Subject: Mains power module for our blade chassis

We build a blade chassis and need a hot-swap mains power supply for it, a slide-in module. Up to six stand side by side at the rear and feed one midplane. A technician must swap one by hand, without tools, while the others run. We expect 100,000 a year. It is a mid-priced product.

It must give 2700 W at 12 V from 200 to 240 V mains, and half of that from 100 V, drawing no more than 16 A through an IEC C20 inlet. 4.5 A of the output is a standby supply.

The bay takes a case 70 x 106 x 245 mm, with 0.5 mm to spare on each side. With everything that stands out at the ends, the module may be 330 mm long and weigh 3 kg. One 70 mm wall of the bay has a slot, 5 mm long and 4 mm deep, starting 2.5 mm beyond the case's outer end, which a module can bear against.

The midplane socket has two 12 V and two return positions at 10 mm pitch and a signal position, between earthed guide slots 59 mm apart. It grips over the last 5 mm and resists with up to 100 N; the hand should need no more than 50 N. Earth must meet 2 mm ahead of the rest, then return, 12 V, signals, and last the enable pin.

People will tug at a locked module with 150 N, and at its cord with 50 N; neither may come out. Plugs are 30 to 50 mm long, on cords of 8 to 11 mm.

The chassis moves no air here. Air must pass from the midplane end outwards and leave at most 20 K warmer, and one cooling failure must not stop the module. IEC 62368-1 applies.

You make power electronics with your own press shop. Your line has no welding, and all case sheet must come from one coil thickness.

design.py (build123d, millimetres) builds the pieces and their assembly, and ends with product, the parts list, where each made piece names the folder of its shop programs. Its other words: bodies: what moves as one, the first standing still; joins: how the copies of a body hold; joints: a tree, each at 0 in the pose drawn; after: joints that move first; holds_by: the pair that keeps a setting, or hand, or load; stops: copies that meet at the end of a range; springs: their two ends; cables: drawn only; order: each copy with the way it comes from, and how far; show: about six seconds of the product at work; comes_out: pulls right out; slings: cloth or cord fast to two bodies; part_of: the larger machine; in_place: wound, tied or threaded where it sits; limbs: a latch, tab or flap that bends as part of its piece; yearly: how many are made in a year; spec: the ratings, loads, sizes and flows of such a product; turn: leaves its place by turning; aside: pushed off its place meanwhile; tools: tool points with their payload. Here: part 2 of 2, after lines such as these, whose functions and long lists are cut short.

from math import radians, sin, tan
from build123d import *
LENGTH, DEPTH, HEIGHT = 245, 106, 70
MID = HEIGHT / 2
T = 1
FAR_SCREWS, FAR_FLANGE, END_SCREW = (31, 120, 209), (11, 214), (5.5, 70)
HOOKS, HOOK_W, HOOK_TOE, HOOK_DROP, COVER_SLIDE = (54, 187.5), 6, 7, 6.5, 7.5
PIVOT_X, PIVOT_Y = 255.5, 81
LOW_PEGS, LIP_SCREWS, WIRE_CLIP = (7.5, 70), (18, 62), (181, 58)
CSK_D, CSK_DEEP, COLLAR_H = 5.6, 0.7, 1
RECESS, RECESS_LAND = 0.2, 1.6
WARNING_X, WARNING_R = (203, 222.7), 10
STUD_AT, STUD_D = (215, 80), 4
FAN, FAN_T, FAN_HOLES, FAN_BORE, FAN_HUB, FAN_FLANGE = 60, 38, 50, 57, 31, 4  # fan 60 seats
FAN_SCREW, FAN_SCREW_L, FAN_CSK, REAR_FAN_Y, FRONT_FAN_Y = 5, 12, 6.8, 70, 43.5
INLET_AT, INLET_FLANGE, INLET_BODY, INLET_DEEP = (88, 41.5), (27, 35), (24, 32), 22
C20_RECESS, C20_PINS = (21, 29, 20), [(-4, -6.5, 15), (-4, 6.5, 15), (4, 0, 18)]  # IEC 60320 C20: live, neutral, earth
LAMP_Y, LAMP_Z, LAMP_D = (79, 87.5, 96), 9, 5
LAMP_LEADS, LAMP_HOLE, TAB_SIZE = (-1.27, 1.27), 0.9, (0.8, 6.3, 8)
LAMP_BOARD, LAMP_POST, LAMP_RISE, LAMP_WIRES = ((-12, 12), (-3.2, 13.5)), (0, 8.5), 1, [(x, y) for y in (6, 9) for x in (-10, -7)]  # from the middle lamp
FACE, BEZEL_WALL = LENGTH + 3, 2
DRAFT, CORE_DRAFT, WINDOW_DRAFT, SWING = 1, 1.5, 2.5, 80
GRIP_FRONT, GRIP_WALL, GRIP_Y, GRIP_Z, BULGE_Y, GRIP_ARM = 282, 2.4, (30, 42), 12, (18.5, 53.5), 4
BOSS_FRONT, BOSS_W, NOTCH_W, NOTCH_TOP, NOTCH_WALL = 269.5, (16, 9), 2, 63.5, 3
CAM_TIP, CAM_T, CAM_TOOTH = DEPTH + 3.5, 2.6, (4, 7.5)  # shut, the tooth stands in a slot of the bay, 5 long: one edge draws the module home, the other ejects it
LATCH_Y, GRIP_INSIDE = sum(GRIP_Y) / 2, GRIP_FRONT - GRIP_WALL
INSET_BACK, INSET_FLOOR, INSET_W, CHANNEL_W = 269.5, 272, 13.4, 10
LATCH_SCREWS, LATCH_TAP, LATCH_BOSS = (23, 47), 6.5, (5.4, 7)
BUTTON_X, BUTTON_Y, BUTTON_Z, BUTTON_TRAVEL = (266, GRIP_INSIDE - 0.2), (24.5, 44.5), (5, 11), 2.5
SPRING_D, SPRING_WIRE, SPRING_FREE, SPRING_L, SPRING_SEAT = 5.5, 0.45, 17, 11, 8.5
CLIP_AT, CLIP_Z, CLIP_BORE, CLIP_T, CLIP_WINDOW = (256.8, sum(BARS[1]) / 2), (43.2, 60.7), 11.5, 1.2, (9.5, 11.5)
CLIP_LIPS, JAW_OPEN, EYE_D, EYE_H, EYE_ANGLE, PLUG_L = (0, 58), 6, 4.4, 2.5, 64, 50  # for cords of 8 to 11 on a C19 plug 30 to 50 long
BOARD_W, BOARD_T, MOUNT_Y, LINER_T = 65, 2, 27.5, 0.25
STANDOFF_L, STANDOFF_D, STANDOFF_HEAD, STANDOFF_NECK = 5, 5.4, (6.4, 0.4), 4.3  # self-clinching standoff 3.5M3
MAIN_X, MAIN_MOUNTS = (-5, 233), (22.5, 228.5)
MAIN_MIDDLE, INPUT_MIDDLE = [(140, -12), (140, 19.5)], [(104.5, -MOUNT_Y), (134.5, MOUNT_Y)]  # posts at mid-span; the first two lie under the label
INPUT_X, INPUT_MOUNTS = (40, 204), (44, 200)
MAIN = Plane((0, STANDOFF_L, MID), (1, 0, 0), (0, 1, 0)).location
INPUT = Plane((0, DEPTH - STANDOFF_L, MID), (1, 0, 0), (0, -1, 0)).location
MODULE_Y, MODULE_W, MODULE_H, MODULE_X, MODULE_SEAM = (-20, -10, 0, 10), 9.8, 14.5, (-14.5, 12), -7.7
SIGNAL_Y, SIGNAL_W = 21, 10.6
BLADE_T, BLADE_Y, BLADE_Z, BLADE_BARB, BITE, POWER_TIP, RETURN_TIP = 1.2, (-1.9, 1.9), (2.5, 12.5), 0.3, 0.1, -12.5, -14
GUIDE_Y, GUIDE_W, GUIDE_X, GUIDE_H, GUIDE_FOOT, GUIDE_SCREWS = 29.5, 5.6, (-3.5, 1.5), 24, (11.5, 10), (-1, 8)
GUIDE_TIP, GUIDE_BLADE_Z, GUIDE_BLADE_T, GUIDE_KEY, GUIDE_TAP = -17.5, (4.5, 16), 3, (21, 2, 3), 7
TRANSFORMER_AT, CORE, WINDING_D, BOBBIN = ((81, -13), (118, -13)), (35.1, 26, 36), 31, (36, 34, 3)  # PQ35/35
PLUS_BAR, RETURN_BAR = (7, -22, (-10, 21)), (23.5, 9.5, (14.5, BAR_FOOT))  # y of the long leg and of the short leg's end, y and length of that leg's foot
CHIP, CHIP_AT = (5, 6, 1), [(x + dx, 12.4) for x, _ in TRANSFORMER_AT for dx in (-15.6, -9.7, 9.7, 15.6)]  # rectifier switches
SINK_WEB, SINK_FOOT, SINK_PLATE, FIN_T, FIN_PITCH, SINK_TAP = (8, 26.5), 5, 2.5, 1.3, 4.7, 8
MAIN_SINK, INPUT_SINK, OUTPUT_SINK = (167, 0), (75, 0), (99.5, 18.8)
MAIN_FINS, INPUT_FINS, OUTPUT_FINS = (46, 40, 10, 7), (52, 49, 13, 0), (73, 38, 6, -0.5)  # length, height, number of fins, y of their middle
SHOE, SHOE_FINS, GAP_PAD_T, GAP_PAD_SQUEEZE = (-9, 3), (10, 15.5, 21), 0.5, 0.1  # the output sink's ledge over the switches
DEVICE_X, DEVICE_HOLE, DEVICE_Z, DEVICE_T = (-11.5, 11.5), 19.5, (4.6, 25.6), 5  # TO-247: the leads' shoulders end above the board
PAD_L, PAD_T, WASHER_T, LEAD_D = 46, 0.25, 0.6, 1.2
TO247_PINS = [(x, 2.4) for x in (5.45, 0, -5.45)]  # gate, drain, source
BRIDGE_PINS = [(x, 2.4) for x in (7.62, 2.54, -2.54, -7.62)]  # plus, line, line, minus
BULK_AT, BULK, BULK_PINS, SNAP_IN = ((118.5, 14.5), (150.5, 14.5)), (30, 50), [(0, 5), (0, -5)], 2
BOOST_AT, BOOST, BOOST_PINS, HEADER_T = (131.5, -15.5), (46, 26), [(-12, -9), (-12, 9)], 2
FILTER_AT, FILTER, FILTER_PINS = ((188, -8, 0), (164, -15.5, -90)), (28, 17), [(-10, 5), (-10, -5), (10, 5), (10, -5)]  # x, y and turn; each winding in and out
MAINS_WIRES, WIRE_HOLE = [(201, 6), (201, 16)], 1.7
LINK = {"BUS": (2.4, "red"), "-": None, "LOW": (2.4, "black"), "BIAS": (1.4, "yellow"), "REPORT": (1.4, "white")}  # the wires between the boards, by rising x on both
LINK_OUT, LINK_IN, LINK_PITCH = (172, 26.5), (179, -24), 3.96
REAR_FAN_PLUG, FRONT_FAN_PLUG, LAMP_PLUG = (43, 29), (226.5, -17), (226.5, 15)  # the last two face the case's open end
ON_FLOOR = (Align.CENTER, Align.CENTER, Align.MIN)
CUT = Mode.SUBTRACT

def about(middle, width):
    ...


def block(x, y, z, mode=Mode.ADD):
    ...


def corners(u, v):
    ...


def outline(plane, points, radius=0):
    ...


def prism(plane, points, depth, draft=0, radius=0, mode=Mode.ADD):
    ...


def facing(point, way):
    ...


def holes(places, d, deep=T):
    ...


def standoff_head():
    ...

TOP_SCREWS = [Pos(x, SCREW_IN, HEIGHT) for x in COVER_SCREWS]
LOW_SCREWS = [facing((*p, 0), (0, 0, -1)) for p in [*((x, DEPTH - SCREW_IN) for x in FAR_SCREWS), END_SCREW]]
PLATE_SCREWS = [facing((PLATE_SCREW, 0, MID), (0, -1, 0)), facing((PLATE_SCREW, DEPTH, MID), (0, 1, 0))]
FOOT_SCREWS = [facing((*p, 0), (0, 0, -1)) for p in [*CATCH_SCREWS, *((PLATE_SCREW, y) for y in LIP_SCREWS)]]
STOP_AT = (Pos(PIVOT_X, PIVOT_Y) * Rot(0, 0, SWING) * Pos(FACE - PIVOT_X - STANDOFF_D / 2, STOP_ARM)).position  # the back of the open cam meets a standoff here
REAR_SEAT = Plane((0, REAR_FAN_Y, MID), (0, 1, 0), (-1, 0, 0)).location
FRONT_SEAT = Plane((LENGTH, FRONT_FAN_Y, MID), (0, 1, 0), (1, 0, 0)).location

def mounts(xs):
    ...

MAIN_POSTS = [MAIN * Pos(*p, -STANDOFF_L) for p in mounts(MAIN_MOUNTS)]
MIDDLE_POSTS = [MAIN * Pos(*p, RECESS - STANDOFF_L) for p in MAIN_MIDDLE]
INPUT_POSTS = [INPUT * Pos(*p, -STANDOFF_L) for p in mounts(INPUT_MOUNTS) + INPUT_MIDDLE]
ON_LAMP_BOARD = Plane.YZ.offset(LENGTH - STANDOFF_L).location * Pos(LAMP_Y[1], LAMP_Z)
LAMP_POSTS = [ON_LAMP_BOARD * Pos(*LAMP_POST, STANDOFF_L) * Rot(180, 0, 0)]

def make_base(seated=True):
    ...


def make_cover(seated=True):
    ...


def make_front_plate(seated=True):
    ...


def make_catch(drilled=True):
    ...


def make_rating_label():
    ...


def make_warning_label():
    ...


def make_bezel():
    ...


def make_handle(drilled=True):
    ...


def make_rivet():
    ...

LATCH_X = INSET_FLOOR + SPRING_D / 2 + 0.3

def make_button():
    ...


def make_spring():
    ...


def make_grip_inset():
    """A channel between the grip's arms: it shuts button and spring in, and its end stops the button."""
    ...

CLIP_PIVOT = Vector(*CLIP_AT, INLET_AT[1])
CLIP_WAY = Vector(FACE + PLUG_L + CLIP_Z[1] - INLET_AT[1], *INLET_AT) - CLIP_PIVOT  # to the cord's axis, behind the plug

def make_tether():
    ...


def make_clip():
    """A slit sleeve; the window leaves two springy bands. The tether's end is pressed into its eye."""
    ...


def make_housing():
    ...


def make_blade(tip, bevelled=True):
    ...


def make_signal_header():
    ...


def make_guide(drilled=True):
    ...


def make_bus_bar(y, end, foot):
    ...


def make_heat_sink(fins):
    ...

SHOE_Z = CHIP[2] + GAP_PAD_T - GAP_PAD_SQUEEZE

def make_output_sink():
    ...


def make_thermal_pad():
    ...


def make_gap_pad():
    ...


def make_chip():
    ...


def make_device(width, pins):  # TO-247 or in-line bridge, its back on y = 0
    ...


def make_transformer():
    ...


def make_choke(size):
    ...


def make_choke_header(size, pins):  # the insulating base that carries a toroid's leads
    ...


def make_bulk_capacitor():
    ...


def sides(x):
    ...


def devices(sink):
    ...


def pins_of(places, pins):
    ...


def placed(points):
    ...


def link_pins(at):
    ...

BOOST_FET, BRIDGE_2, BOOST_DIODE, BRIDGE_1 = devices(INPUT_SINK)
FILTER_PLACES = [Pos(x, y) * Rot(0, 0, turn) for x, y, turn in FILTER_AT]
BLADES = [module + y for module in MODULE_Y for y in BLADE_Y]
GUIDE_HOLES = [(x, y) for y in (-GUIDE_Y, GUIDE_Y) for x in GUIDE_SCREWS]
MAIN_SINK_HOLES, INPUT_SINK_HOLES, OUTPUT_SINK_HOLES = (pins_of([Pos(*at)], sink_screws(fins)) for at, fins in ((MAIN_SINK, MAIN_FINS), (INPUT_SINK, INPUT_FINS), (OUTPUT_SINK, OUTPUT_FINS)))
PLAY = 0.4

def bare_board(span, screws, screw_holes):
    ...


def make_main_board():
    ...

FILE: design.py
def make_input_board():
    with BuildPart() as board:
        extrude(bare_board(INPUT_X, FAR_SCREWS, mounts(INPUT_MOUNTS) + INPUT_MIDDLE + INPUT_SINK_HOLES), BOARD_T)
        for places, pins in (([BRIDGE_1, BRIDGE_2], BRIDGE_PINS), ([BOOST_DIODE, BOOST_FET], TO247_PINS), ([Pos(*BOOST_AT)], BOOST_PINS), (FILTER_PLACES, FILTER_PINS)):
            holes(pins_of(places, pins), LEAD_D + PLAY, BOARD_T)
        holes(pins_of(placed(BULK_AT), BULK_PINS), SNAP_IN, BOARD_T)
        holes([*MAINS_WIRES, *link_pins(LINK_OUT).values()], WIRE_HOLE, BOARD_T)
    return board.part


LAMPS_AT = [(y - LAMP_Y[1], 0) for y in LAMP_Y]
LAMP_PINS = [(x, 0) for x in LAMP_LEADS]

def make_lamp_board():
    with BuildPart() as board:
        prism(Plane.XY, corners(*LAMP_BOARD), BOARD_T)
        holes([LAMP_POST], 3.2, BOARD_T)
        holes([*pins_of(placed(LAMPS_AT), LAMP_PINS), *LAMP_WIRES], LAMP_HOLE, BOARD_T)
    return board.part


def liner_film(span, posts, hooks=()):
    edge, hole = BOARD_W / 2 - 1, STANDOFF_D + 0.4
    with BuildPart() as liner:
        with BuildSketch():
            Polygon(*corners(span, (-edge, edge)), align=None)
            for x, y in posts:  # holes near an edge run out to it
                out = 2 * (edge - MOUNT_Y) * (abs(y) == MOUNT_Y)
                with Locations((x, y + out / 2 * y / MOUNT_Y)):
                    SlotOverall(hole + out + 0.2, hole, rotation=90, mode=CUT)
            for x in hooks:
                with Locations((x + (HOOK_W + COVER_SLIDE - HOOK_TOE) / 2, -edge)):
                    RectangleRounded(HOOK_W + COVER_SLIDE + HOOK_TOE + 3, 7, 1, mode=CUT)
        extrude(amount=LINER_T)
    return liner.part


def make_main_liner():  # it reaches the lip, under all the blades' tails
    return liner_film((-0.3, MAIN_X[1] + 0.5), mounts(MAIN_MOUNTS) + MAIN_MIDDLE, HOOKS)


def make_input_liner():
    return liner_film((INPUT_X[0] - 1, INPUT_X[1] + 4), mounts(INPUT_MOUNTS) + INPUT_MIDDLE)


def cross_recess(z, size):
    for turn in (0, 90):
        prism(Plane.XY.offset(z).rotated((0, 0, turn)), corners(about(0, size), about(0, size / 4)), -size / 3, 10, mode=CUT)


def make_flat_screw(d, length, head):
    with BuildPart() as screw:
        revolve(outline(Plane.XZ, [(0, 0), (head / 2, 0), (head / 2 - CSK_DEEP, -CSK_DEEP), (d / 2, -CSK_DEEP), (d / 2, 0.3 - length), (d / 2 - 0.3, -length), (0, -length)]))
        cross_recess(0, head / 2)
    return screw.part


def make_pan_screw(d, length):
    head, high = {2.5: (5, 2.1), 3: (5.6, 2.4)}[d]
    with BuildPart() as screw:
        Cylinder(head / 2, high, align=ON_FLOOR)
        fillet(screw.edges().sort_by(Axis.Z)[-1], high / 2)
        Cylinder(d / 2, length, align=(Align.CENTER, Align.CENTER, Align.MAX))
        cross_recess(high, head / 2)
    return screw.part


def make_nut(d, flats, high):
    with BuildPart() as nut:
        with BuildSketch():
            RegularPolygon(flats / 2, 6, major_radius=False)
            Circle(d / 2, mode=CUT)
        extrude(amount=high)
    return nut.part


def make_standoff(length):
    with BuildPart() as standoff:
        add(standoff_head())
        with Locations((0, 0, T)):
            Cylinder(STANDOFF_D / 2, length - T, align=ON_FLOOR)
        Hole(1.5)
    return standoff.part


def make_ring(d, bore, high):
    with BuildPart() as ring:
        Cylinder(d / 2, high, align=ON_FLOOR)
        if bore:
            Hole(bore / 2)
    return ring.part


def make_earth_tag():
    with BuildPart() as tag:
        Cylinder(4.25, 0.8, align=ON_FLOOR)
        block((-1.7, 1.7), (0, 8), (0, 0.8))
        with Locations(facing((0, 7, 2), (0, 1, 0))):
            Cylinder(2, 6, align=ON_FLOOR)
        Hole(2.15)
    return tag.part


def make_receptacle():
    with BuildPart() as receptacle:
        block(about(0, 3.8), about(0, 8), (-13, 0))
        with Locations(facing((0, 4, -11), (0, -1, 0))):
            Cylinder(2.4, 14, align=ON_FLOOR)
        block(about(0, TAB_SIZE[0] - 0.04), about(0, TAB_SIZE[1]), (-TAB_SIZE[2], 0), CUT)
    return receptacle.part


def make_wire_clip():
    with BuildPart() as clip:
        Box(15, 10, 1, align=ON_FLOOR)
        Box(13.4, 6, 5.8, align=ON_FLOOR)
        block(about(0, 11), about(0, 6), (1, 4.6), CUT)
        block(about(0, 1), about(0, 6), (1, 5.8), CUT)
    return clip.part


def make_lamp():
    with BuildPart() as lamp:
        Cylinder(LAMP_D / 2, 8.6, align=ON_FLOOR)
        fillet(lamp.edges().sort_by(Axis.Z)[-1], 2.4)
        Cylinder(2.9, 1, align=ON_FLOOR)
        for x in LAMP_LEADS:
            block(about(x, 0.5), (-0.25, 0.25), (-4, 0))
    return lamp.part


def make_inlet():
    floor = FACE - LENGTH - C20_RECESS[2]
    with BuildPart() as inlet:
        prism(Plane.XY, corners(*(about(0, s) for s in INLET_FLANGE)), FACE - LENGTH, radius=2)
        prism(Plane.XY, corners(*(about(0, s) for s in INLET_BODY)), -INLET_DEEP, radius=2.3)
        prism(Plane.XY.offset(floor), corners(*(about(0, s) for s in C20_RECESS[:2])), C20_RECESS[2], radius=3, mode=CUT)
        for x, y, long in C20_PINS:
            block(about(x, 2), about(y, 6), (floor, floor + long))
            block(about(x, TAB_SIZE[0]), about(y, TAB_SIZE[1]), (-INLET_DEEP - TAB_SIZE[2], -INLET_DEEP))
        for way in (-1, 1):  # snaps
            side = way * INLET_BODY[1] / 2
            prism(Plane.YZ.offset(-4), [(side, -T - 0.05), (side + way * 0.8, -T - 0.05), (side, -7)], 8)
    return inlet.part


def make_fan_frame():  # the air leaves at z = 0
    with BuildPart() as frame:
        with BuildSketch(Plane.XY, Plane.XY.offset(FAN_T - FAN_FLANGE)):
            RectangleRounded(FAN, FAN, 4)
        extrude(amount=FAN_FLANGE)
        Cylinder(FAN / 2 - 0.2, FAN_T, align=ON_FLOOR)
        with GridLocations(FAN_HOLES, FAN_HOLES, 2, 2):
            Cylinder(FAN_SCREW - 0.2, FAN_T, align=ON_FLOOR)
        Hole(FAN_BORE / 2)
        Cylinder(FAN_HUB / 2, 3, align=ON_FLOOR)
        with PolarLocations((FAN_BORE + FAN_HUB) / 4, 3):
            Box((FAN_BORE - FAN_HUB) / 2 + 2, 3, 3, align=ON_FLOOR)
        holes(corners(about(0, FAN_HOLES), about(0, FAN_HOLES)), 4.3, FAN_T)
    return frame.part


def make_fan_rotor():
    with BuildPart() as rotor:
        with Locations((0, 0, FAN_T / 2 + 0.5)):
            with PolarLocations((FAN_BORE + FAN_HUB) / 4 - 1, 5):
                Box((FAN_BORE - FAN_HUB) / 2 + 4, 1.2, FAN_T - 12, rotation=(40, 0, 0))
            Cylinder(FAN_BORE / 2 - 0.8, FAN_T, mode=Mode.INTERSECT)
            Cylinder(FAN_HUB / 2, FAN_T - 6)
    return rotor.part


ON_MAIN, ON_INPUT = MAIN * Pos(0, 0, BOARD_T), INPUT * Pos(0, 0, BOARD_T)
SINKS, LOW_SINK = [ON_MAIN * Pos(*MAIN_SINK), ON_INPUT * Pos(*INPUT_SINK)], ON_MAIN * Pos(*OUTPUT_SINK)
FANS = [facing((T + FAN_T, REAR_FAN_Y, MID), (-1, 0, 0)), facing((LENGTH - T, FRONT_FAN_Y, MID), (-1, 0, 0))]
LAMP_PLACES = [ON_LAMP_BOARD * Pos(*at, LAMP_RISE) for at in LAMPS_AT]
INLET = Plane.YZ.offset(LENGTH).location * Pos(*INLET_AT)
TABS = [INLET * Pos(x, y, -INLET_DEEP) * Rot(0, 0, 180 * (y > 0)) for x, y, _ in C20_PINS]
UPRIGHT, OVER = Rot(90, 0, 0), Rot(180, 0, 0)
CLAMP = SINK_WEB[0] / 2 + PAD_T + DEVICE_T

if __name__ == "__main__":
    flat_screw, fan_screw = make_flat_screw(3, 4, CSK_D), make_flat_screw(FAN_SCREW, FAN_SCREW_L, FAN_CSK)
    board_screw, sink_screw, device_screw = make_pan_screw(3, 6), make_pan_screw(3, 8), make_pan_screw(3, 25)
    small_screw, nut, choke, header = make_pan_screw(2.5, 8), make_nut(3, 5.5, 2.4), make_choke(FILTER), make_choke_header(FILTER, FILTER_PINS)
    standoff, rivet, warning, lamp = make_standoff(STANDOFF_L), make_rivet(), make_warning_label(), make_lamp()
    housing, power_blade, return_blade, guide = make_housing(), make_blade(POWER_TIP), make_blade(RETURN_TIP), make_guide()
    chip, pad, to247, bridge = make_chip(), make_thermal_pad(), make_device(16, TO247_PINS), make_device(22, BRIDGE_PINS)
    transformer, bulk, frame, rotor = make_transformer(), make_bulk_capacitor(), make_fan_frame(), make_fan_rotor()
    washer, receptacle, short_standoff = make_ring(7, 3.2, WASHER_T), make_receptacle(), make_standoff(STANDOFF_L - RECESS)
    assembly = Compound(children=[
        Location() * make_base(),  # Base-1
        Location() * make_cover(),  # Cover-1
        Location() * make_front_plate(),  # Front plate-1
        Location() * make_catch(),  # Catch-1
        Location() * make_bezel(),  # Bezel-1
        Pos(0, RECESS, 0) * UPRIGHT * make_rating_label(),  # Rating label-1
        *[Pos(x, 0, MID) * UPRIGHT * warning for x in WARNING_X],  # Warning label
        *[p * flat_screw for p in TOP_SCREWS + LOW_SCREWS + PLATE_SCREWS + FOOT_SCREWS],  # Case screw
        *[p * standoff for p in [*MAIN_POSTS, *INPUT_POSTS, Pos(STOP_AT), *LAMP_POSTS]],  # Standoff

        *[p * short_standoff for p in MIDDLE_POSTS],  # Short standoff
        Location() * make_handle(),  # Handle-1
        *[facing((PIVOT_X, PIVOT_Y, z), (0, 0, way)) * rivet for z, way in ((0, 1), (HEIGHT, -1))],  # Pivot rivet
        Location() * make_button(),  # Release button-1
        Pos(LATCH_X, LATCH_Y, SPRING_SEAT) * make_spring(),  # Latch spring-1
        Location() * make_grip_inset(),  # Grip inset-1
        *[facing((INSET_BACK, LATCH_Y, z), (-1, 0, 0)) * small_screw for z in LATCH_SCREWS],  # Latch screw
        Location() * make_tether(),  # Cord tether-1
        Location() * make_clip(),  # Cord clip-1
        ON_LAMP_BOARD * Pos(0, 0, -BOARD_T) * make_lamp_board(),  # Lamp board-1
        *[p * lamp for p in LAMP_PLACES[::2]],  # Green lamp
        LAMP_PLACES[1] * lamp,  # Amber lamp-1
        INLET * make_inlet(),  # Mains inlet-1
        *[p * receptacle for p in TABS],  # Tab receptacle
        Pos(*WIRE_CLIP, HEIGHT - T) * OVER * make_wire_clip(),  # Wire clip-1
        Pos(*STUD_AT) * make_ring(STUD_D, 0, 8),  # Earth stud-1
        Pos(*STUD_AT, T) * make_ring(8, 4.3, 1),  # Toothed washer-1
        Pos(*STUD_AT, T + 1) * make_earth_tag(),  # Earth tag-1
        Pos(*STUD_AT, T + 1.8) * make_nut(4, 7, 3.2),  # Earth nut-1
        *[p * frame for p in FANS],  # Fan frame
        *[p * rotor for p in FANS],  # Fan rotor
        *[seat * Pos(*p) * fan_screw for seat in (REAR_SEAT, FRONT_SEAT) for p in corners(about(0, FAN_HOLES), about(0, FAN_HOLES))],  # Fan screw
        MAIN * make_main_board(),  # Main board-1
        INPUT * make_input_board(),  # Input board-1
        MAIN * Pos(0, 0, T + RECESS - STANDOFF_L) * make_main_liner(),  # Main liner-1
        INPUT * Pos(0, 0, T - STANDOFF_L) * make_input_liner(),  # Input liner-1
        *[p * Pos(0, 0, STANDOFF_L + BOARD_T - RECESS * (p in MIDDLE_POSTS)) * board_screw for p in MAIN_POSTS + MIDDLE_POSTS + INPUT_POSTS + LAMP_POSTS],  # Board screw
        *[ON_MAIN * Pos(0, y) * housing for y in MODULE_Y],  # Connector housing
        *[ON_MAIN * Pos(0, y + BLADE_T / 2) * UPRIGHT * power_blade for y in BLADES[:4]],  # Power blade
        *[ON_MAIN * Pos(0, y + BLADE_T / 2) * UPRIGHT * return_blade for y in BLADES[4:]],  # Return blade
        ON_MAIN * Pos(0, SIGNAL_Y) * make_signal_header(),  # Signal header-1
        *[ON_MAIN * Pos(0, y) * guide for y in (-GUIDE_Y, GUIDE_Y)],  # Guide
        *[MAIN * Pos(*p) * OVER * small_screw for p in GUIDE_HOLES],  # Guide screw
        ON_MAIN * make_bus_bar(*PLUS_BAR),  # Bus bar-1
        ON_MAIN * make_bus_bar(*RETURN_BAR),  # Return bar-1
        *[ON_MAIN * p * transformer for p in placed(TRANSFORMER_AT)],  # Transformer
        *[ON_MAIN * p * chip for p in placed(CHIP_AT)],  # Rectifier MOSFET
        SINKS[0] * make_heat_sink(MAIN_FINS),  # Heat sink-1
        SINKS[1] * make_heat_sink(INPUT_FINS),  # Input heat sink-1
        LOW_SINK * make_output_sink(),  # Output heat sink-1
        LOW_SINK * Pos(0, 0, SHOE_Z - GAP_PAD_T) * make_gap_pad(),  # Gap pad-1
        *[p * side * UPRIGHT * pad for p in SINKS for side in sides(0)],  # Thermal pad
        *[board * Pos(*p) * OVER * sink_screw for board, places in ((MAIN, MAIN_SINK_HOLES + OUTPUT_SINK_HOLES), (INPUT, INPUT_SINK_HOLES)) for p in places],  # Sink screw
        *[p * facing((x, CLAMP, DEVICE_HOLE), (0, 1, 0)) * washer for p in SINKS for x in DEVICE_X],  # Device washer
        *[p * facing((x, CLAMP + WASHER_T, DEVICE_HOLE), (0, 1, 0)) * device_screw for p in SINKS for x in DEVICE_X],  # Device screw
        *[p * facing((x, -CLAMP, DEVICE_HOLE), (0, -1, 0)) * nut for p in SINKS for x in DEVICE_X],  # Device nut
        *[ON_MAIN * p * to247 for p in devices(MAIN_SINK)],  # Bridge MOSFET
        ON_INPUT * BOOST_FET * to247,  # Boost MOSFET-1
        ON_INPUT * BOOST_DIODE * to247,  # Boost diode-1
        *[ON_INPUT * p * bridge for p in (BRIDGE_1, BRIDGE_2)],  # Rectifier
        *[ON_INPUT * p * bulk for p in placed(BULK_AT)],  # Bulk capacitor
        ON_INPUT * Pos(*BOOST_AT) * make_choke(BOOST),  # Boost choke-1
        ON_INPUT * Pos(*BOOST_AT) * make_choke_header(BOOST, BOOST_PINS),  # Boost header-1
        *[ON_INPUT * p * choke for p in FILTER_PLACES],  # Filter choke
        *[ON_INPUT * p * header for p in FILTER_PLACES],  # Filter header
    ])


def copies(name, *span):
    first, last = (1, *span)[-2:]
    return [f"{name}-{k}" for k in range(first, last + 1)]


def made(name, material, finish, **more):
    return {name: {"folder": name.lower().replace(" ", "_"), "material": material, "finish": finish, **more}}


def bought(name, what, material, finish, grams, **more):
    return {name: {"bought": what, "material": material, "finish": finish, "grams": grams, **more}}


def thread(d, pitch, length):
    return [{"male": True, "d": d, "pitch": pitch, "from": [0, 0, -CSK_DEEP], "to": [0, 0, -length]}]


def standoffs(name, length):
    return bought(name, f"self-clinching standoff 3.5M3 x {length}, through thread, steel", "steel", "zinc steel", 0.7, threads=[{"male": False, "d": 3, "pitch": 0.5, "from": [0, 0, length], "to": [0, 0, 0]}])


def put(names, way, travel=30):
    return {"put": [names] if isinstance(names, str) else names, "from": way, "travel": travel}


def group(name, *steps):
    return {"group": name, "steps": list(steps)}


def cable(d, finish, *through):
    return {"d": d, "finish": finish, "through": [["case", list(point), way] for point, way in through]}


X, Y, Z, NX, NY, NZ = [1, 0, 0], [0, 1, 0], [0, 0, 1], [-1, 0, 0], [0, -1, 0], [0, 0, -1]
FROM_ABOVE, FROM_BELOW = [[0, 15, 0], [0, 0, 80]], [[0, -44, 0], [0, 0, -80]]
SHEET, FAN_NAME = "galvanised steel DX51D", "axial fan 60 x 38 12 V 18 W 60 CFM 800 Pa, four leads"


def sink_steps(k, sink, plus, minus, way, back):
    n = 2 * k
    return group(f"sink {k}", {"put": [sink]}, put(f"Thermal pad-{n - 1}", way), put(f"Thermal pad-{n}", back), put(plus, way), put(minus, back),
                 put(copies("Device washer", n - 1, n), way), put(copies("Device screw", n - 1, n), way), put(copies("Device nut", n - 1, n), back))


def on_board(place, at, up):
    return (place * Pos(*at, up)).position


def barrel(k):
    return (TABS[k] * Pos(0, -10, -11)).position


def link_wire(k, net):
    """From its hole in the input board, through the clip under the roof, to the same net's pin on the main board."""
    (d, colour), x = LINK[net], WIRE_CLIP[0] + 2.6 * (k - 1.5)
    return cable(d, f"{colour} plastic", (on_board(ON_INPUT, link_pins(LINK_OUT)[net], 0), NY), *[((x, WIRE_CLIP[1] + y, HEIGHT - T - 2.8), NY) for y in (4, -4)], (on_board(ON_MAIN, link_pins(LINK_IN)[net], 11), NY))


def lamp_lead(k, contact, colour):
    """From the lamp board over the cam's sweep and under the front fan, with a loop beside it, to its contact of the lamp plug."""
    lane, z = 223 - 1.1 * (k // 2), 2.4 + 1.1 * (k % 2)
    return cable(1, f"{colour} plastic", (on_board(ON_LAMP_BOARD, LAMP_WIRES[k], -BOARD_T), NX), ((lane + 1, 77.5, z + 6), NZ), ((lane, 72, z), NY), ((lane, 28, z), NY), ((lane + 12, 16, z + 2.5), NY),
                 ((240, 10, 12 + contact), Z), (on_board(ON_MAIN * Pos(6.5, 5 - 2 * contact), LAMP_PLUG, 2.5), NX))


ALL_BLADES = copies("Power blade", 4) + copies("Return blade", 4)
BUS_BARS = ["Bus bar-1", "Return bar-1"]
ON_MAIN_BOARD = [*ALL_BLADES, "Signal header-1", *BUS_BARS, *copies("Transformer", 2), *copies("Bridge MOSFET", 4), *copies("Rectifier MOSFET", 8)]
INPUT_PARTS = [*copies("Bulk capacitor", 2), "Boost header-1", *copies("Filter header", 2)]
BOOST_NAME, FILTER_NAME = "toroidal choke 300 uH 16 A, 46 x 26", "common-mode choke 2 x 1 mH 16 A, 28 x 17"
LAMPS = ["Green lamp-1", "Amber lamp-1", "Green lamp-2"]

product = {
    "name": "Hot-swap 2700 W power supply for a blade chassis",
    "yearly": 100000,
    "part_of": "blade chassis",
    "pieces": {
        **made("Base", SHEET, "zinc steel", set=True),
        **made("Cover", SHEET, "zinc steel", set=True),
        **made("Front plate", SHEET, "zinc steel", set=True),
        **made("Catch", "zinc", "zinc"),
        **made("Bezel", "PC-ABS V0", "black plastic"),
        **made("Rating label", "PET", "white plastic", flexible=True),
        **made("Warning label", "PET", "#f0e020 plastic"),
        **made("Handle", "zinc", "#98959c paint"),
        **made("Pivot rivet", "cold-heading steel C10C", "zinc steel", set=True),
        **made("Release button", "PA6-GF30 V0", "#f26a21 plastic"),
        **made("Latch spring", "stainless steel 304", "stainless steel"),
        **made("Grip inset", "PA6-GF30 V0", "#2a2c30 plastic"),
        **made("Cord tether", "PA6 V0", "#2e312f plastic", flexible=True),
        **made("Cord clip", "PA6 V0", "#2e312f plastic", flexible=True),
        **made("Lamp board", "FR4", "green plastic"),
        **made("Main board", "FR4", "green plastic"),
        **made("Input board", "FR4", "green plastic"),
        **made("Main liner", "PC V0", "black plastic"),
        **made("Input liner", "PC V0", "black plastic"),
        **made("Connector housing", "PBT-GF30 V0", "#23262e plastic"),
        **made("Power blade", "copper", "silver"),
        **made("Return blade", "copper", "silver"),
        **made("Guide", "zinc", "nickel"),
        **made("Bus bar", "copper", "tin"),
        **made("Return bar", "copper", "tin"),
        **made("Heat sink", "aluminium 6063-T6", "aluminium"),
        **made("Input heat sink", "aluminium 6063-T6", "aluminium"),
        **made("Output heat sink", "aluminium 6063-T6", "aluminium"),
        **made("Gap pad", "silicone", "grey rubber"),  # soft, ceramic-filled, 3 W/mK
        **made("Thermal pad", "silicone", "grey rubber"),  # ceramic-filled, on glass cloth, good for 4 kV
        **{name: {"bought": size} for name, size in {  # all machine screws carry a locking patch
            "Earth stud": "STUD M4x8", "Earth nut": "ISO4032 M4", "Device nut": "ISO4032 M3", "Board screw": "ISO7045 M3x6",
            "Sink screw": "ISO7045 M3x8", "Device screw": "ISO7045 M3x25", "Guide screw": "ISO7045 M2.5x8", "Latch screw": "ISO7045 M2.5x8"}.items()},
        **standoffs("Standoff", STANDOFF_L),
        **standoffs("Short standoff", STANDOFF_L - RECESS),
        **bought("Case screw", "undercut countersunk screw M3 x 4, cross recess", "steel", "nickel", 0.3, threads=thread(3, 0.5, 4)),
        **bought("Fan screw", "self-tapping countersunk fan screw 5 x 12", "steel", "nickel", 1.5, threads=thread(FAN_SCREW, -1.6, FAN_SCREW_L)),
        **bought("Device washer", "conical spring washer M3, DIN 6796", "spring steel", "zinc steel", 0.15),
        **bought("Tab receptacle", "insulated locking flag receptacle 6.3 x 0.8, crimp terminal 1.5-2.5 mm2, 20 A", "brass", "white plastic", 1.2),
        **bought("Wire clip", "self-adhesive cable clip 11 x 3.6", "PA6 V0", "white plastic", 0.4),
        **bought("Toothed washer", "toothed lock washer M4, DIN 6798 A", "steel", "zinc steel", 0.2),
        **bought("Earth tag", "crimp ring terminal M4, bare, 1.5-2.5 mm2", "copper", "tin", 0.8),
        **bought("Green lamp", "LED 5", "epoxy", "green plastic", 0.3),
        **bought("Amber lamp", "LED 5", "epoxy", "#d8a818 plastic", 0.3),
        **bought("Mains inlet", "IEC appliance inlet C20, 16 A 250 V, snap-in, 1 mm panel", "PA6 V0", "black plastic", 20),
        **bought("Fan frame", FAN_NAME, "PBT-GF30 V0", "black plastic", 80),
        **bought("Fan rotor", FAN_NAME, "PBT-GF30 V0", "dark grey plastic", 50),
        **bought("Signal header", "right-angle backplane signal header, 12 pins", "PBT-GF30 V0", "#23262e plastic", 5),
        **bought("Transformer", "ferrite transformer PQ35, 16:1:1, 1350 VA at 100 kHz, leakage 13 uH, 11 W loss", "ferrite, copper", "#d9c23a plastic", 110),
        **bought("Rectifier MOSFET", "MOSFET 5 x 6, 40 V 0.85 mOhm, 2.3 W", "epoxy, copper", "black plastic", 0.1),
        **bought("Bridge MOSFET", "superjunction MOSFET TO-247 600 V 70 mOhm, 5 W", "epoxy, copper", "black plastic", 6),
        **bought("Boost MOSFET", "SiC MOSFET TO-247 900 V 65 mOhm, 12 W", "epoxy, copper", "black plastic", 6),
        **bought("Boost diode", "SiC diode TO-247 650 V 30 A, 10 W", "epoxy, copper", "black plastic", 6),
        **bought("Rectifier", "in-line bridge rectifier 600 V 25 A, 10 W", "epoxy, copper", "black plastic", 6),
        **bought("Bulk capacitor", "snap-in electrolytic capacitor 680 uF 450 V 105 C, 30 x 50", "aluminium", "#202838 plastic", 55),
        **bought("Boost choke", BOOST_NAME, "powder core, copper", "copper", 167),
        **bought("Boost header", BOOST_NAME, "bakelite", "black plastic", 3),
        **bought("Filter choke", FILTER_NAME, "nanocrystalline core, copper", "copper", 30),
        **bought("Filter header", FILTER_NAME, "bakelite", "black plastic", 2),
    },
    "bodies": {
        "case": ["Base-1"],
        "handle": ["Handle-1", "Grip inset-1", *copies("Latch screw", 2), "Latch spring-1", "Cord tether-1"],
        "clip": ["Cord clip-1"],
        "button": ["Release button-1"],
        "rear rotor": ["Fan rotor-1"],
        "front rotor": ["Fan rotor-2"],
    },
    "joins": [
        *[["Base-1", part, "stake"] for part in [*copies("Standoff", 4), *copies("Short standoff", 2), "Standoff-11"]],
        *[["Cover-1", part, "stake"] for part in copies("Standoff", 5, 10)], ["Front plate-1", "Standoff-12", "stake"],
        ["Earth stud-1", "Base-1", "press"],  # self-clinching: the sheet flows into a groove under its head
        *[[part, "Base-1", "glue"] for part in ["Rating label-1", *copies("Warning label", 2), "Main liner-1"]],
        ["Input liner-1", "Cover-1", "glue"], ["Wire clip-1", "Cover-1", "glue"], ["Gap pad-1", "Output heat sink-1", "glue"],
        ["Pivot rivet-1", "Base-1", "stake"], ["Pivot rivet-2", "Cover-1", "stake"],
        ["Bezel-1", "Cover-1", "snap"], ["Bezel-1", "Base-1", "snap"], ["Mains inlet-1", "Front plate-1", "snap"], ["Cord tether-1", "Handle-1", "tie"],
        *[[lamp, "Lamp board-1", "solder"] for lamp in LAMPS],
        *[[part, "Mains inlet-1", "press"] for part in copies("Tab receptacle", 3)],  # each grips its tab with two rolled springs and a detent
        *[[blade, f"Connector housing-{k // 2 + 1}", "press"] for k, blade in enumerate(ALL_BLADES)],
        *[[part, "Main board-1", "solder"] for part in ON_MAIN_BOARD],
        *[[part, "Input board-1", "solder"] for part in [*INPUT_PARTS, *copies("Rectifier", 2), "Boost MOSFET-1", "Boost diode-1"]],
        *[[part, "Main board-1", "glue"] for part in copies("Transformer", 2)],  # heavy parts are bedded in silicone, so that their leads carry no shock
        *[[part, "Input board-1", "glue"] for part in INPUT_PARTS],
    ],
    "joints": [
        {"name": "swing", "type": "hinge", "on": "case", "moves": "handle", "at": [PIVOT_X, PIVOT_Y, MID], "axis": Z, "range": [0, SWING],
         "after": {"release": BUTTON_TRAVEL}, "holds_by": ["Release button-1", "Catch-1"]},
        {"name": "release", "type": "slide", "on": "handle", "moves": "button", "at": [LATCH_X, LATCH_Y, BUTTON_Z[1]], "axis": Z, "range": [0, BUTTON_TRAVEL]},
        {"name": "clip", "type": "turn-slide", "on": "handle", "moves": "clip", "at": list(CLIP_PIVOT), "axis": list(CLIP_WAY.normalized()), "about": NY,
         "range": {"slide": [0, CLIP_WAY.length], "turn": [0, 90]}, "after": {"jaw": JAW_OPEN, "clip.slide": CLIP_WAY.length}, "comes_out": True, "holds_by": ["Cord clip-1", "Handle-1"]},
        *[{"name": f"{end} fan", "type": "hinge", "on": "case", "moves": f"{end} rotor", "at": list(p.position), "axis": X} for end, p in zip(("rear", "front"), FANS)],
    ],
    "stops": [{"joint": "swing", "at": at, "between": ["Handle-1", stop]} for at, stop in ((0, "Bezel-1"), (SWING, "Standoff-11"))]
             + [{"joint": "release", "at": at, "between": ["Release button-1", stop]} for at, stop in ((0, "Handle-1"), (BUTTON_TRAVEL, "Grip inset-1"))],
    "slings": [["Cord tether-1", "handle", "clip"]],
    "limbs": [{"name": "jaw", "of": "Cord clip-1", "box": [[FACE, CLIP_AT[1] - 0.5, CLIP_Z[0] - 1], [BOSS_FRONT, PIVOT_Y, CLIP_Z[1] + 1]],
               "at": [CLIP_AT[0] + (CLIP_BORE + CLIP_T) / 2, CLIP_AT[1] - 0.5, sum(CLIP_Z) / 2], "axis": NZ, "range": [0, JAW_OPEN]}],
    "springs": [{"copy": "Latch spring-1", "from": ["button", [LATCH_X, LATCH_Y, SPRING_SEAT]], "to": ["handle", [LATCH_X, LATCH_Y, SPRING_SEAT + SPRING_L]]}],

    "cables": [  # the mains wires and the front's leads have loops, so that they go on while the fan wall is still outside
        *[cable(3, colour, (barrel(k), way), ((204, 79, z), NX), ((197, 83, (z + MID + MAINS_WIRES[k][1]) / 2), Y), (on_board(ON_INPUT, MAINS_WIRES[k], 0), Y))
          for k, colour, way, z in ((0, "brown plastic", NZ, 18), (1, "blue plastic", Z, 62))],
        cable(3, "green plastic", (barrel(2), NZ), ((228, 92, 20), Y), ((222, 102, 13), NX), ((STUD_AT[0], STUD_AT[1] + 13, T + 3), NY)),
        *[link_wire(k, net) for k, net in enumerate(link_pins(LINK_IN))],
        cable(2.5, "black plastic", ((FAN_T - 4, REAR_FAN_Y - FAN / 2, 42), NY), ((26, 35, 58), NX), ((14, 33, 44), NZ), ((16, 34, 14), NZ), ((32, 34, 5), X), (on_board(ON_MAIN, REAR_FAN_PLUG, 6), NY)),  # long enough to plug in with the cover lying beside
        cable(2.5, "black plastic", ((LENGTH - 7, FRONT_FAN_Y - 18, 59), Z), ((228, 26, 62), NX), ((215, 18.5, 66.5), NY), ((228, 11.5, 62), X), ((241, 10, 58), NZ), (on_board(ON_MAIN * Pos(6.5, 0), FRONT_FAN_PLUG, 2.5), NX)),
        *[lamp_lead(k, *lead) for k, lead in enumerate(((0, "black"), (1, "white"), (3, "yellow"), (5, "green")))],
    ],
    "order": [
        {"put": ["Base-1"]},
        put(copies("Standoff", 4) + copies("Short standoff", 2), NY, 10), put(["Standoff-11", "Earth stud-1"], NZ, 10),
        {"put": ["Main liner-1"], "path": FROM_ABOVE},
        group("main board", {"put": ["Main board-1"]}, put(copies("Rectifier MOSFET", 8), Y),
              *[step for k in range(4) for step in (
                  group(f"module {k + 1}", {"put": [f"Connector housing-{k + 1}"]}, put(ALL_BLADES[2 * k:2 * k + 2], X)), put(f"@module {k + 1}", Y))],
              put(["Signal header-1", *BUS_BARS, *copies("Transformer", 2), *copies("Guide", 2)], Y, 50),
              sink_steps(1, "Heat sink-1", ["Bridge MOSFET-1", "Bridge MOSFET-3"], ["Bridge MOSFET-2", "Bridge MOSFET-4"], NZ, Z), put("@sink 1", Y, 50),
              group("sink 3", {"put": ["Output heat sink-1"]}, put("Gap pad-1", NY)), put("@sink 3", Y, 50),
              put([*copies("Guide screw", 4), *copies("Sink screw", 4)], NY)),
        {"put": ["@main board"], "path": FROM_ABOVE},
        put(copies("Board screw", 6), Y),
        put("Toothed washer-1", Z), put("Earth tag-1", Z), put("Earth nut-1", Z),
        group("input board", {"put": ["Input board-1"]}, put([*INPUT_PARTS, "Boost choke-1", *copies("Filter choke", 2)], NY, 50),
              sink_steps(2, "Input heat sink-1", ["Boost MOSFET-1", "Boost diode-1"], copies("Rectifier", 2), Z, NZ), put("@sink 2", NY, 50), put(copies("Sink screw", 5, 6), Y)),
        group("cover", {"put": ["Cover-1"]}, put(copies("Standoff", 5, 10), Y, 10), {"put": ["Input liner-1"], "path": FROM_BELOW},
              put(["Fan frame-1", "Fan rotor-1"], X, 270), put(copies("Fan screw", 4), NX), {"put": ["@input board"], "path": FROM_BELOW}, put(copies("Board screw", 7, 12), NY, 60),
              put("Wire clip-1", NZ)),
        {"put": ["@cover"], "path": [[COVER_SLIDE, 0, 0], [0, 0, 80]]},
        put(copies("Case screw", 3), Z), put(copies("Case screw", 4, 7), NZ),  # then the link is plugged in, through the open end
        # on the line, fan wall, catch, bezel and handle go into the case one after another
        group("front", {"put": ["Handle-1"]}, {"put": ["Release button-1"], "path": [[0, 0, BUTTON_TRAVEL], [-40, 0, 0]]}, put("Latch spring-1", NX), put("Grip inset-1", NX), put(copies("Latch screw", 2), NX),
              put("Cord clip-1", list(CLIP_WAY.normalized())), {"put": ["Cord tether-1"], "in_place": "threaded"},
              group("fan wall", {"put": ["Front plate-1"]}, put("Standoff-12", X, 10), group("lamps", {"put": ["Lamp board-1"]}, put(LAMPS, X)), put("@lamps", NX), put("Board screw-13", NX),
                    put(["Fan frame-2", "Fan rotor-2"], NX, 50), put(copies("Fan screw", 5, 8), X), put("Mains inlet-1", X, 40), put(copies("Tab receptacle", 3), NX), put("Catch-1", X), put("Bezel-1", X)),
              {**put("@fan wall", NX), "aside": {"Release button-1": [0, 0, BUTTON_TRAVEL]}}),
        put("@front", X, 70), put("Case screw-8", NY), put("Case screw-9", Y), put(copies("Case screw", 10, 13), NZ),
        put("Pivot rivet-1", Z, 10), put("Pivot rivet-2", NZ, 10),
        put(["Rating label-1", *copies("Warning label", 2)], NY, 10),
    ],
    "show": [
        {"move": {"release": BUTTON_TRAVEL}, "seconds": 0.4}, {"move": {"swing": SWING}, "seconds": 1}, {"move": {"swing": 0}, "seconds": 1}, {"move": {"release": 0}, "seconds": 0.3},
        {"move": {"jaw": JAW_OPEN}, "seconds": 0.2}, {"move": {"clip.slide": CLIP_WAY.length}, "seconds": 0.8}, {"move": {"clip.turn": 90, "jaw": 0}, "seconds": 0.5},
        {"light": True, "seconds": 0.4}, {"move": {"rear fan": 1800, "front fan": 1800}, "seconds": 1.5, "steady": True},
    ],
    "spec": {
        "volts": 230, "watts": 2700, "size": [GRIP_FRONT - GUIDE_TIP, CAM_TIP, HEIGHT],
        "mates": [["Mains inlet-1", "C20"], ["Front plate-1", "fan 60 seat"], ["Fan frame-1", "fan 60"]],
        "swap": {"pull": X, "grip": "Handle-1", "release": "release", "tools": False},
        "loads": [{"on": "Handle-1", "newtons": 150, "way": X, "at": [GRIP_FRONT, LATCH_Y, MID]}, {"on": "Mains inlet-1", "newtons": 60, "way": X}],  # a pull on the latched grip; a plug drawn out
        "air": {"in": NX, "watts": 200, "rise": 20},
        "amps": {"Bus bar-1": 220.5, "Return bar-1": 220.5, "Power blade-1": 55, "Return blade-1": 55},
    },
}
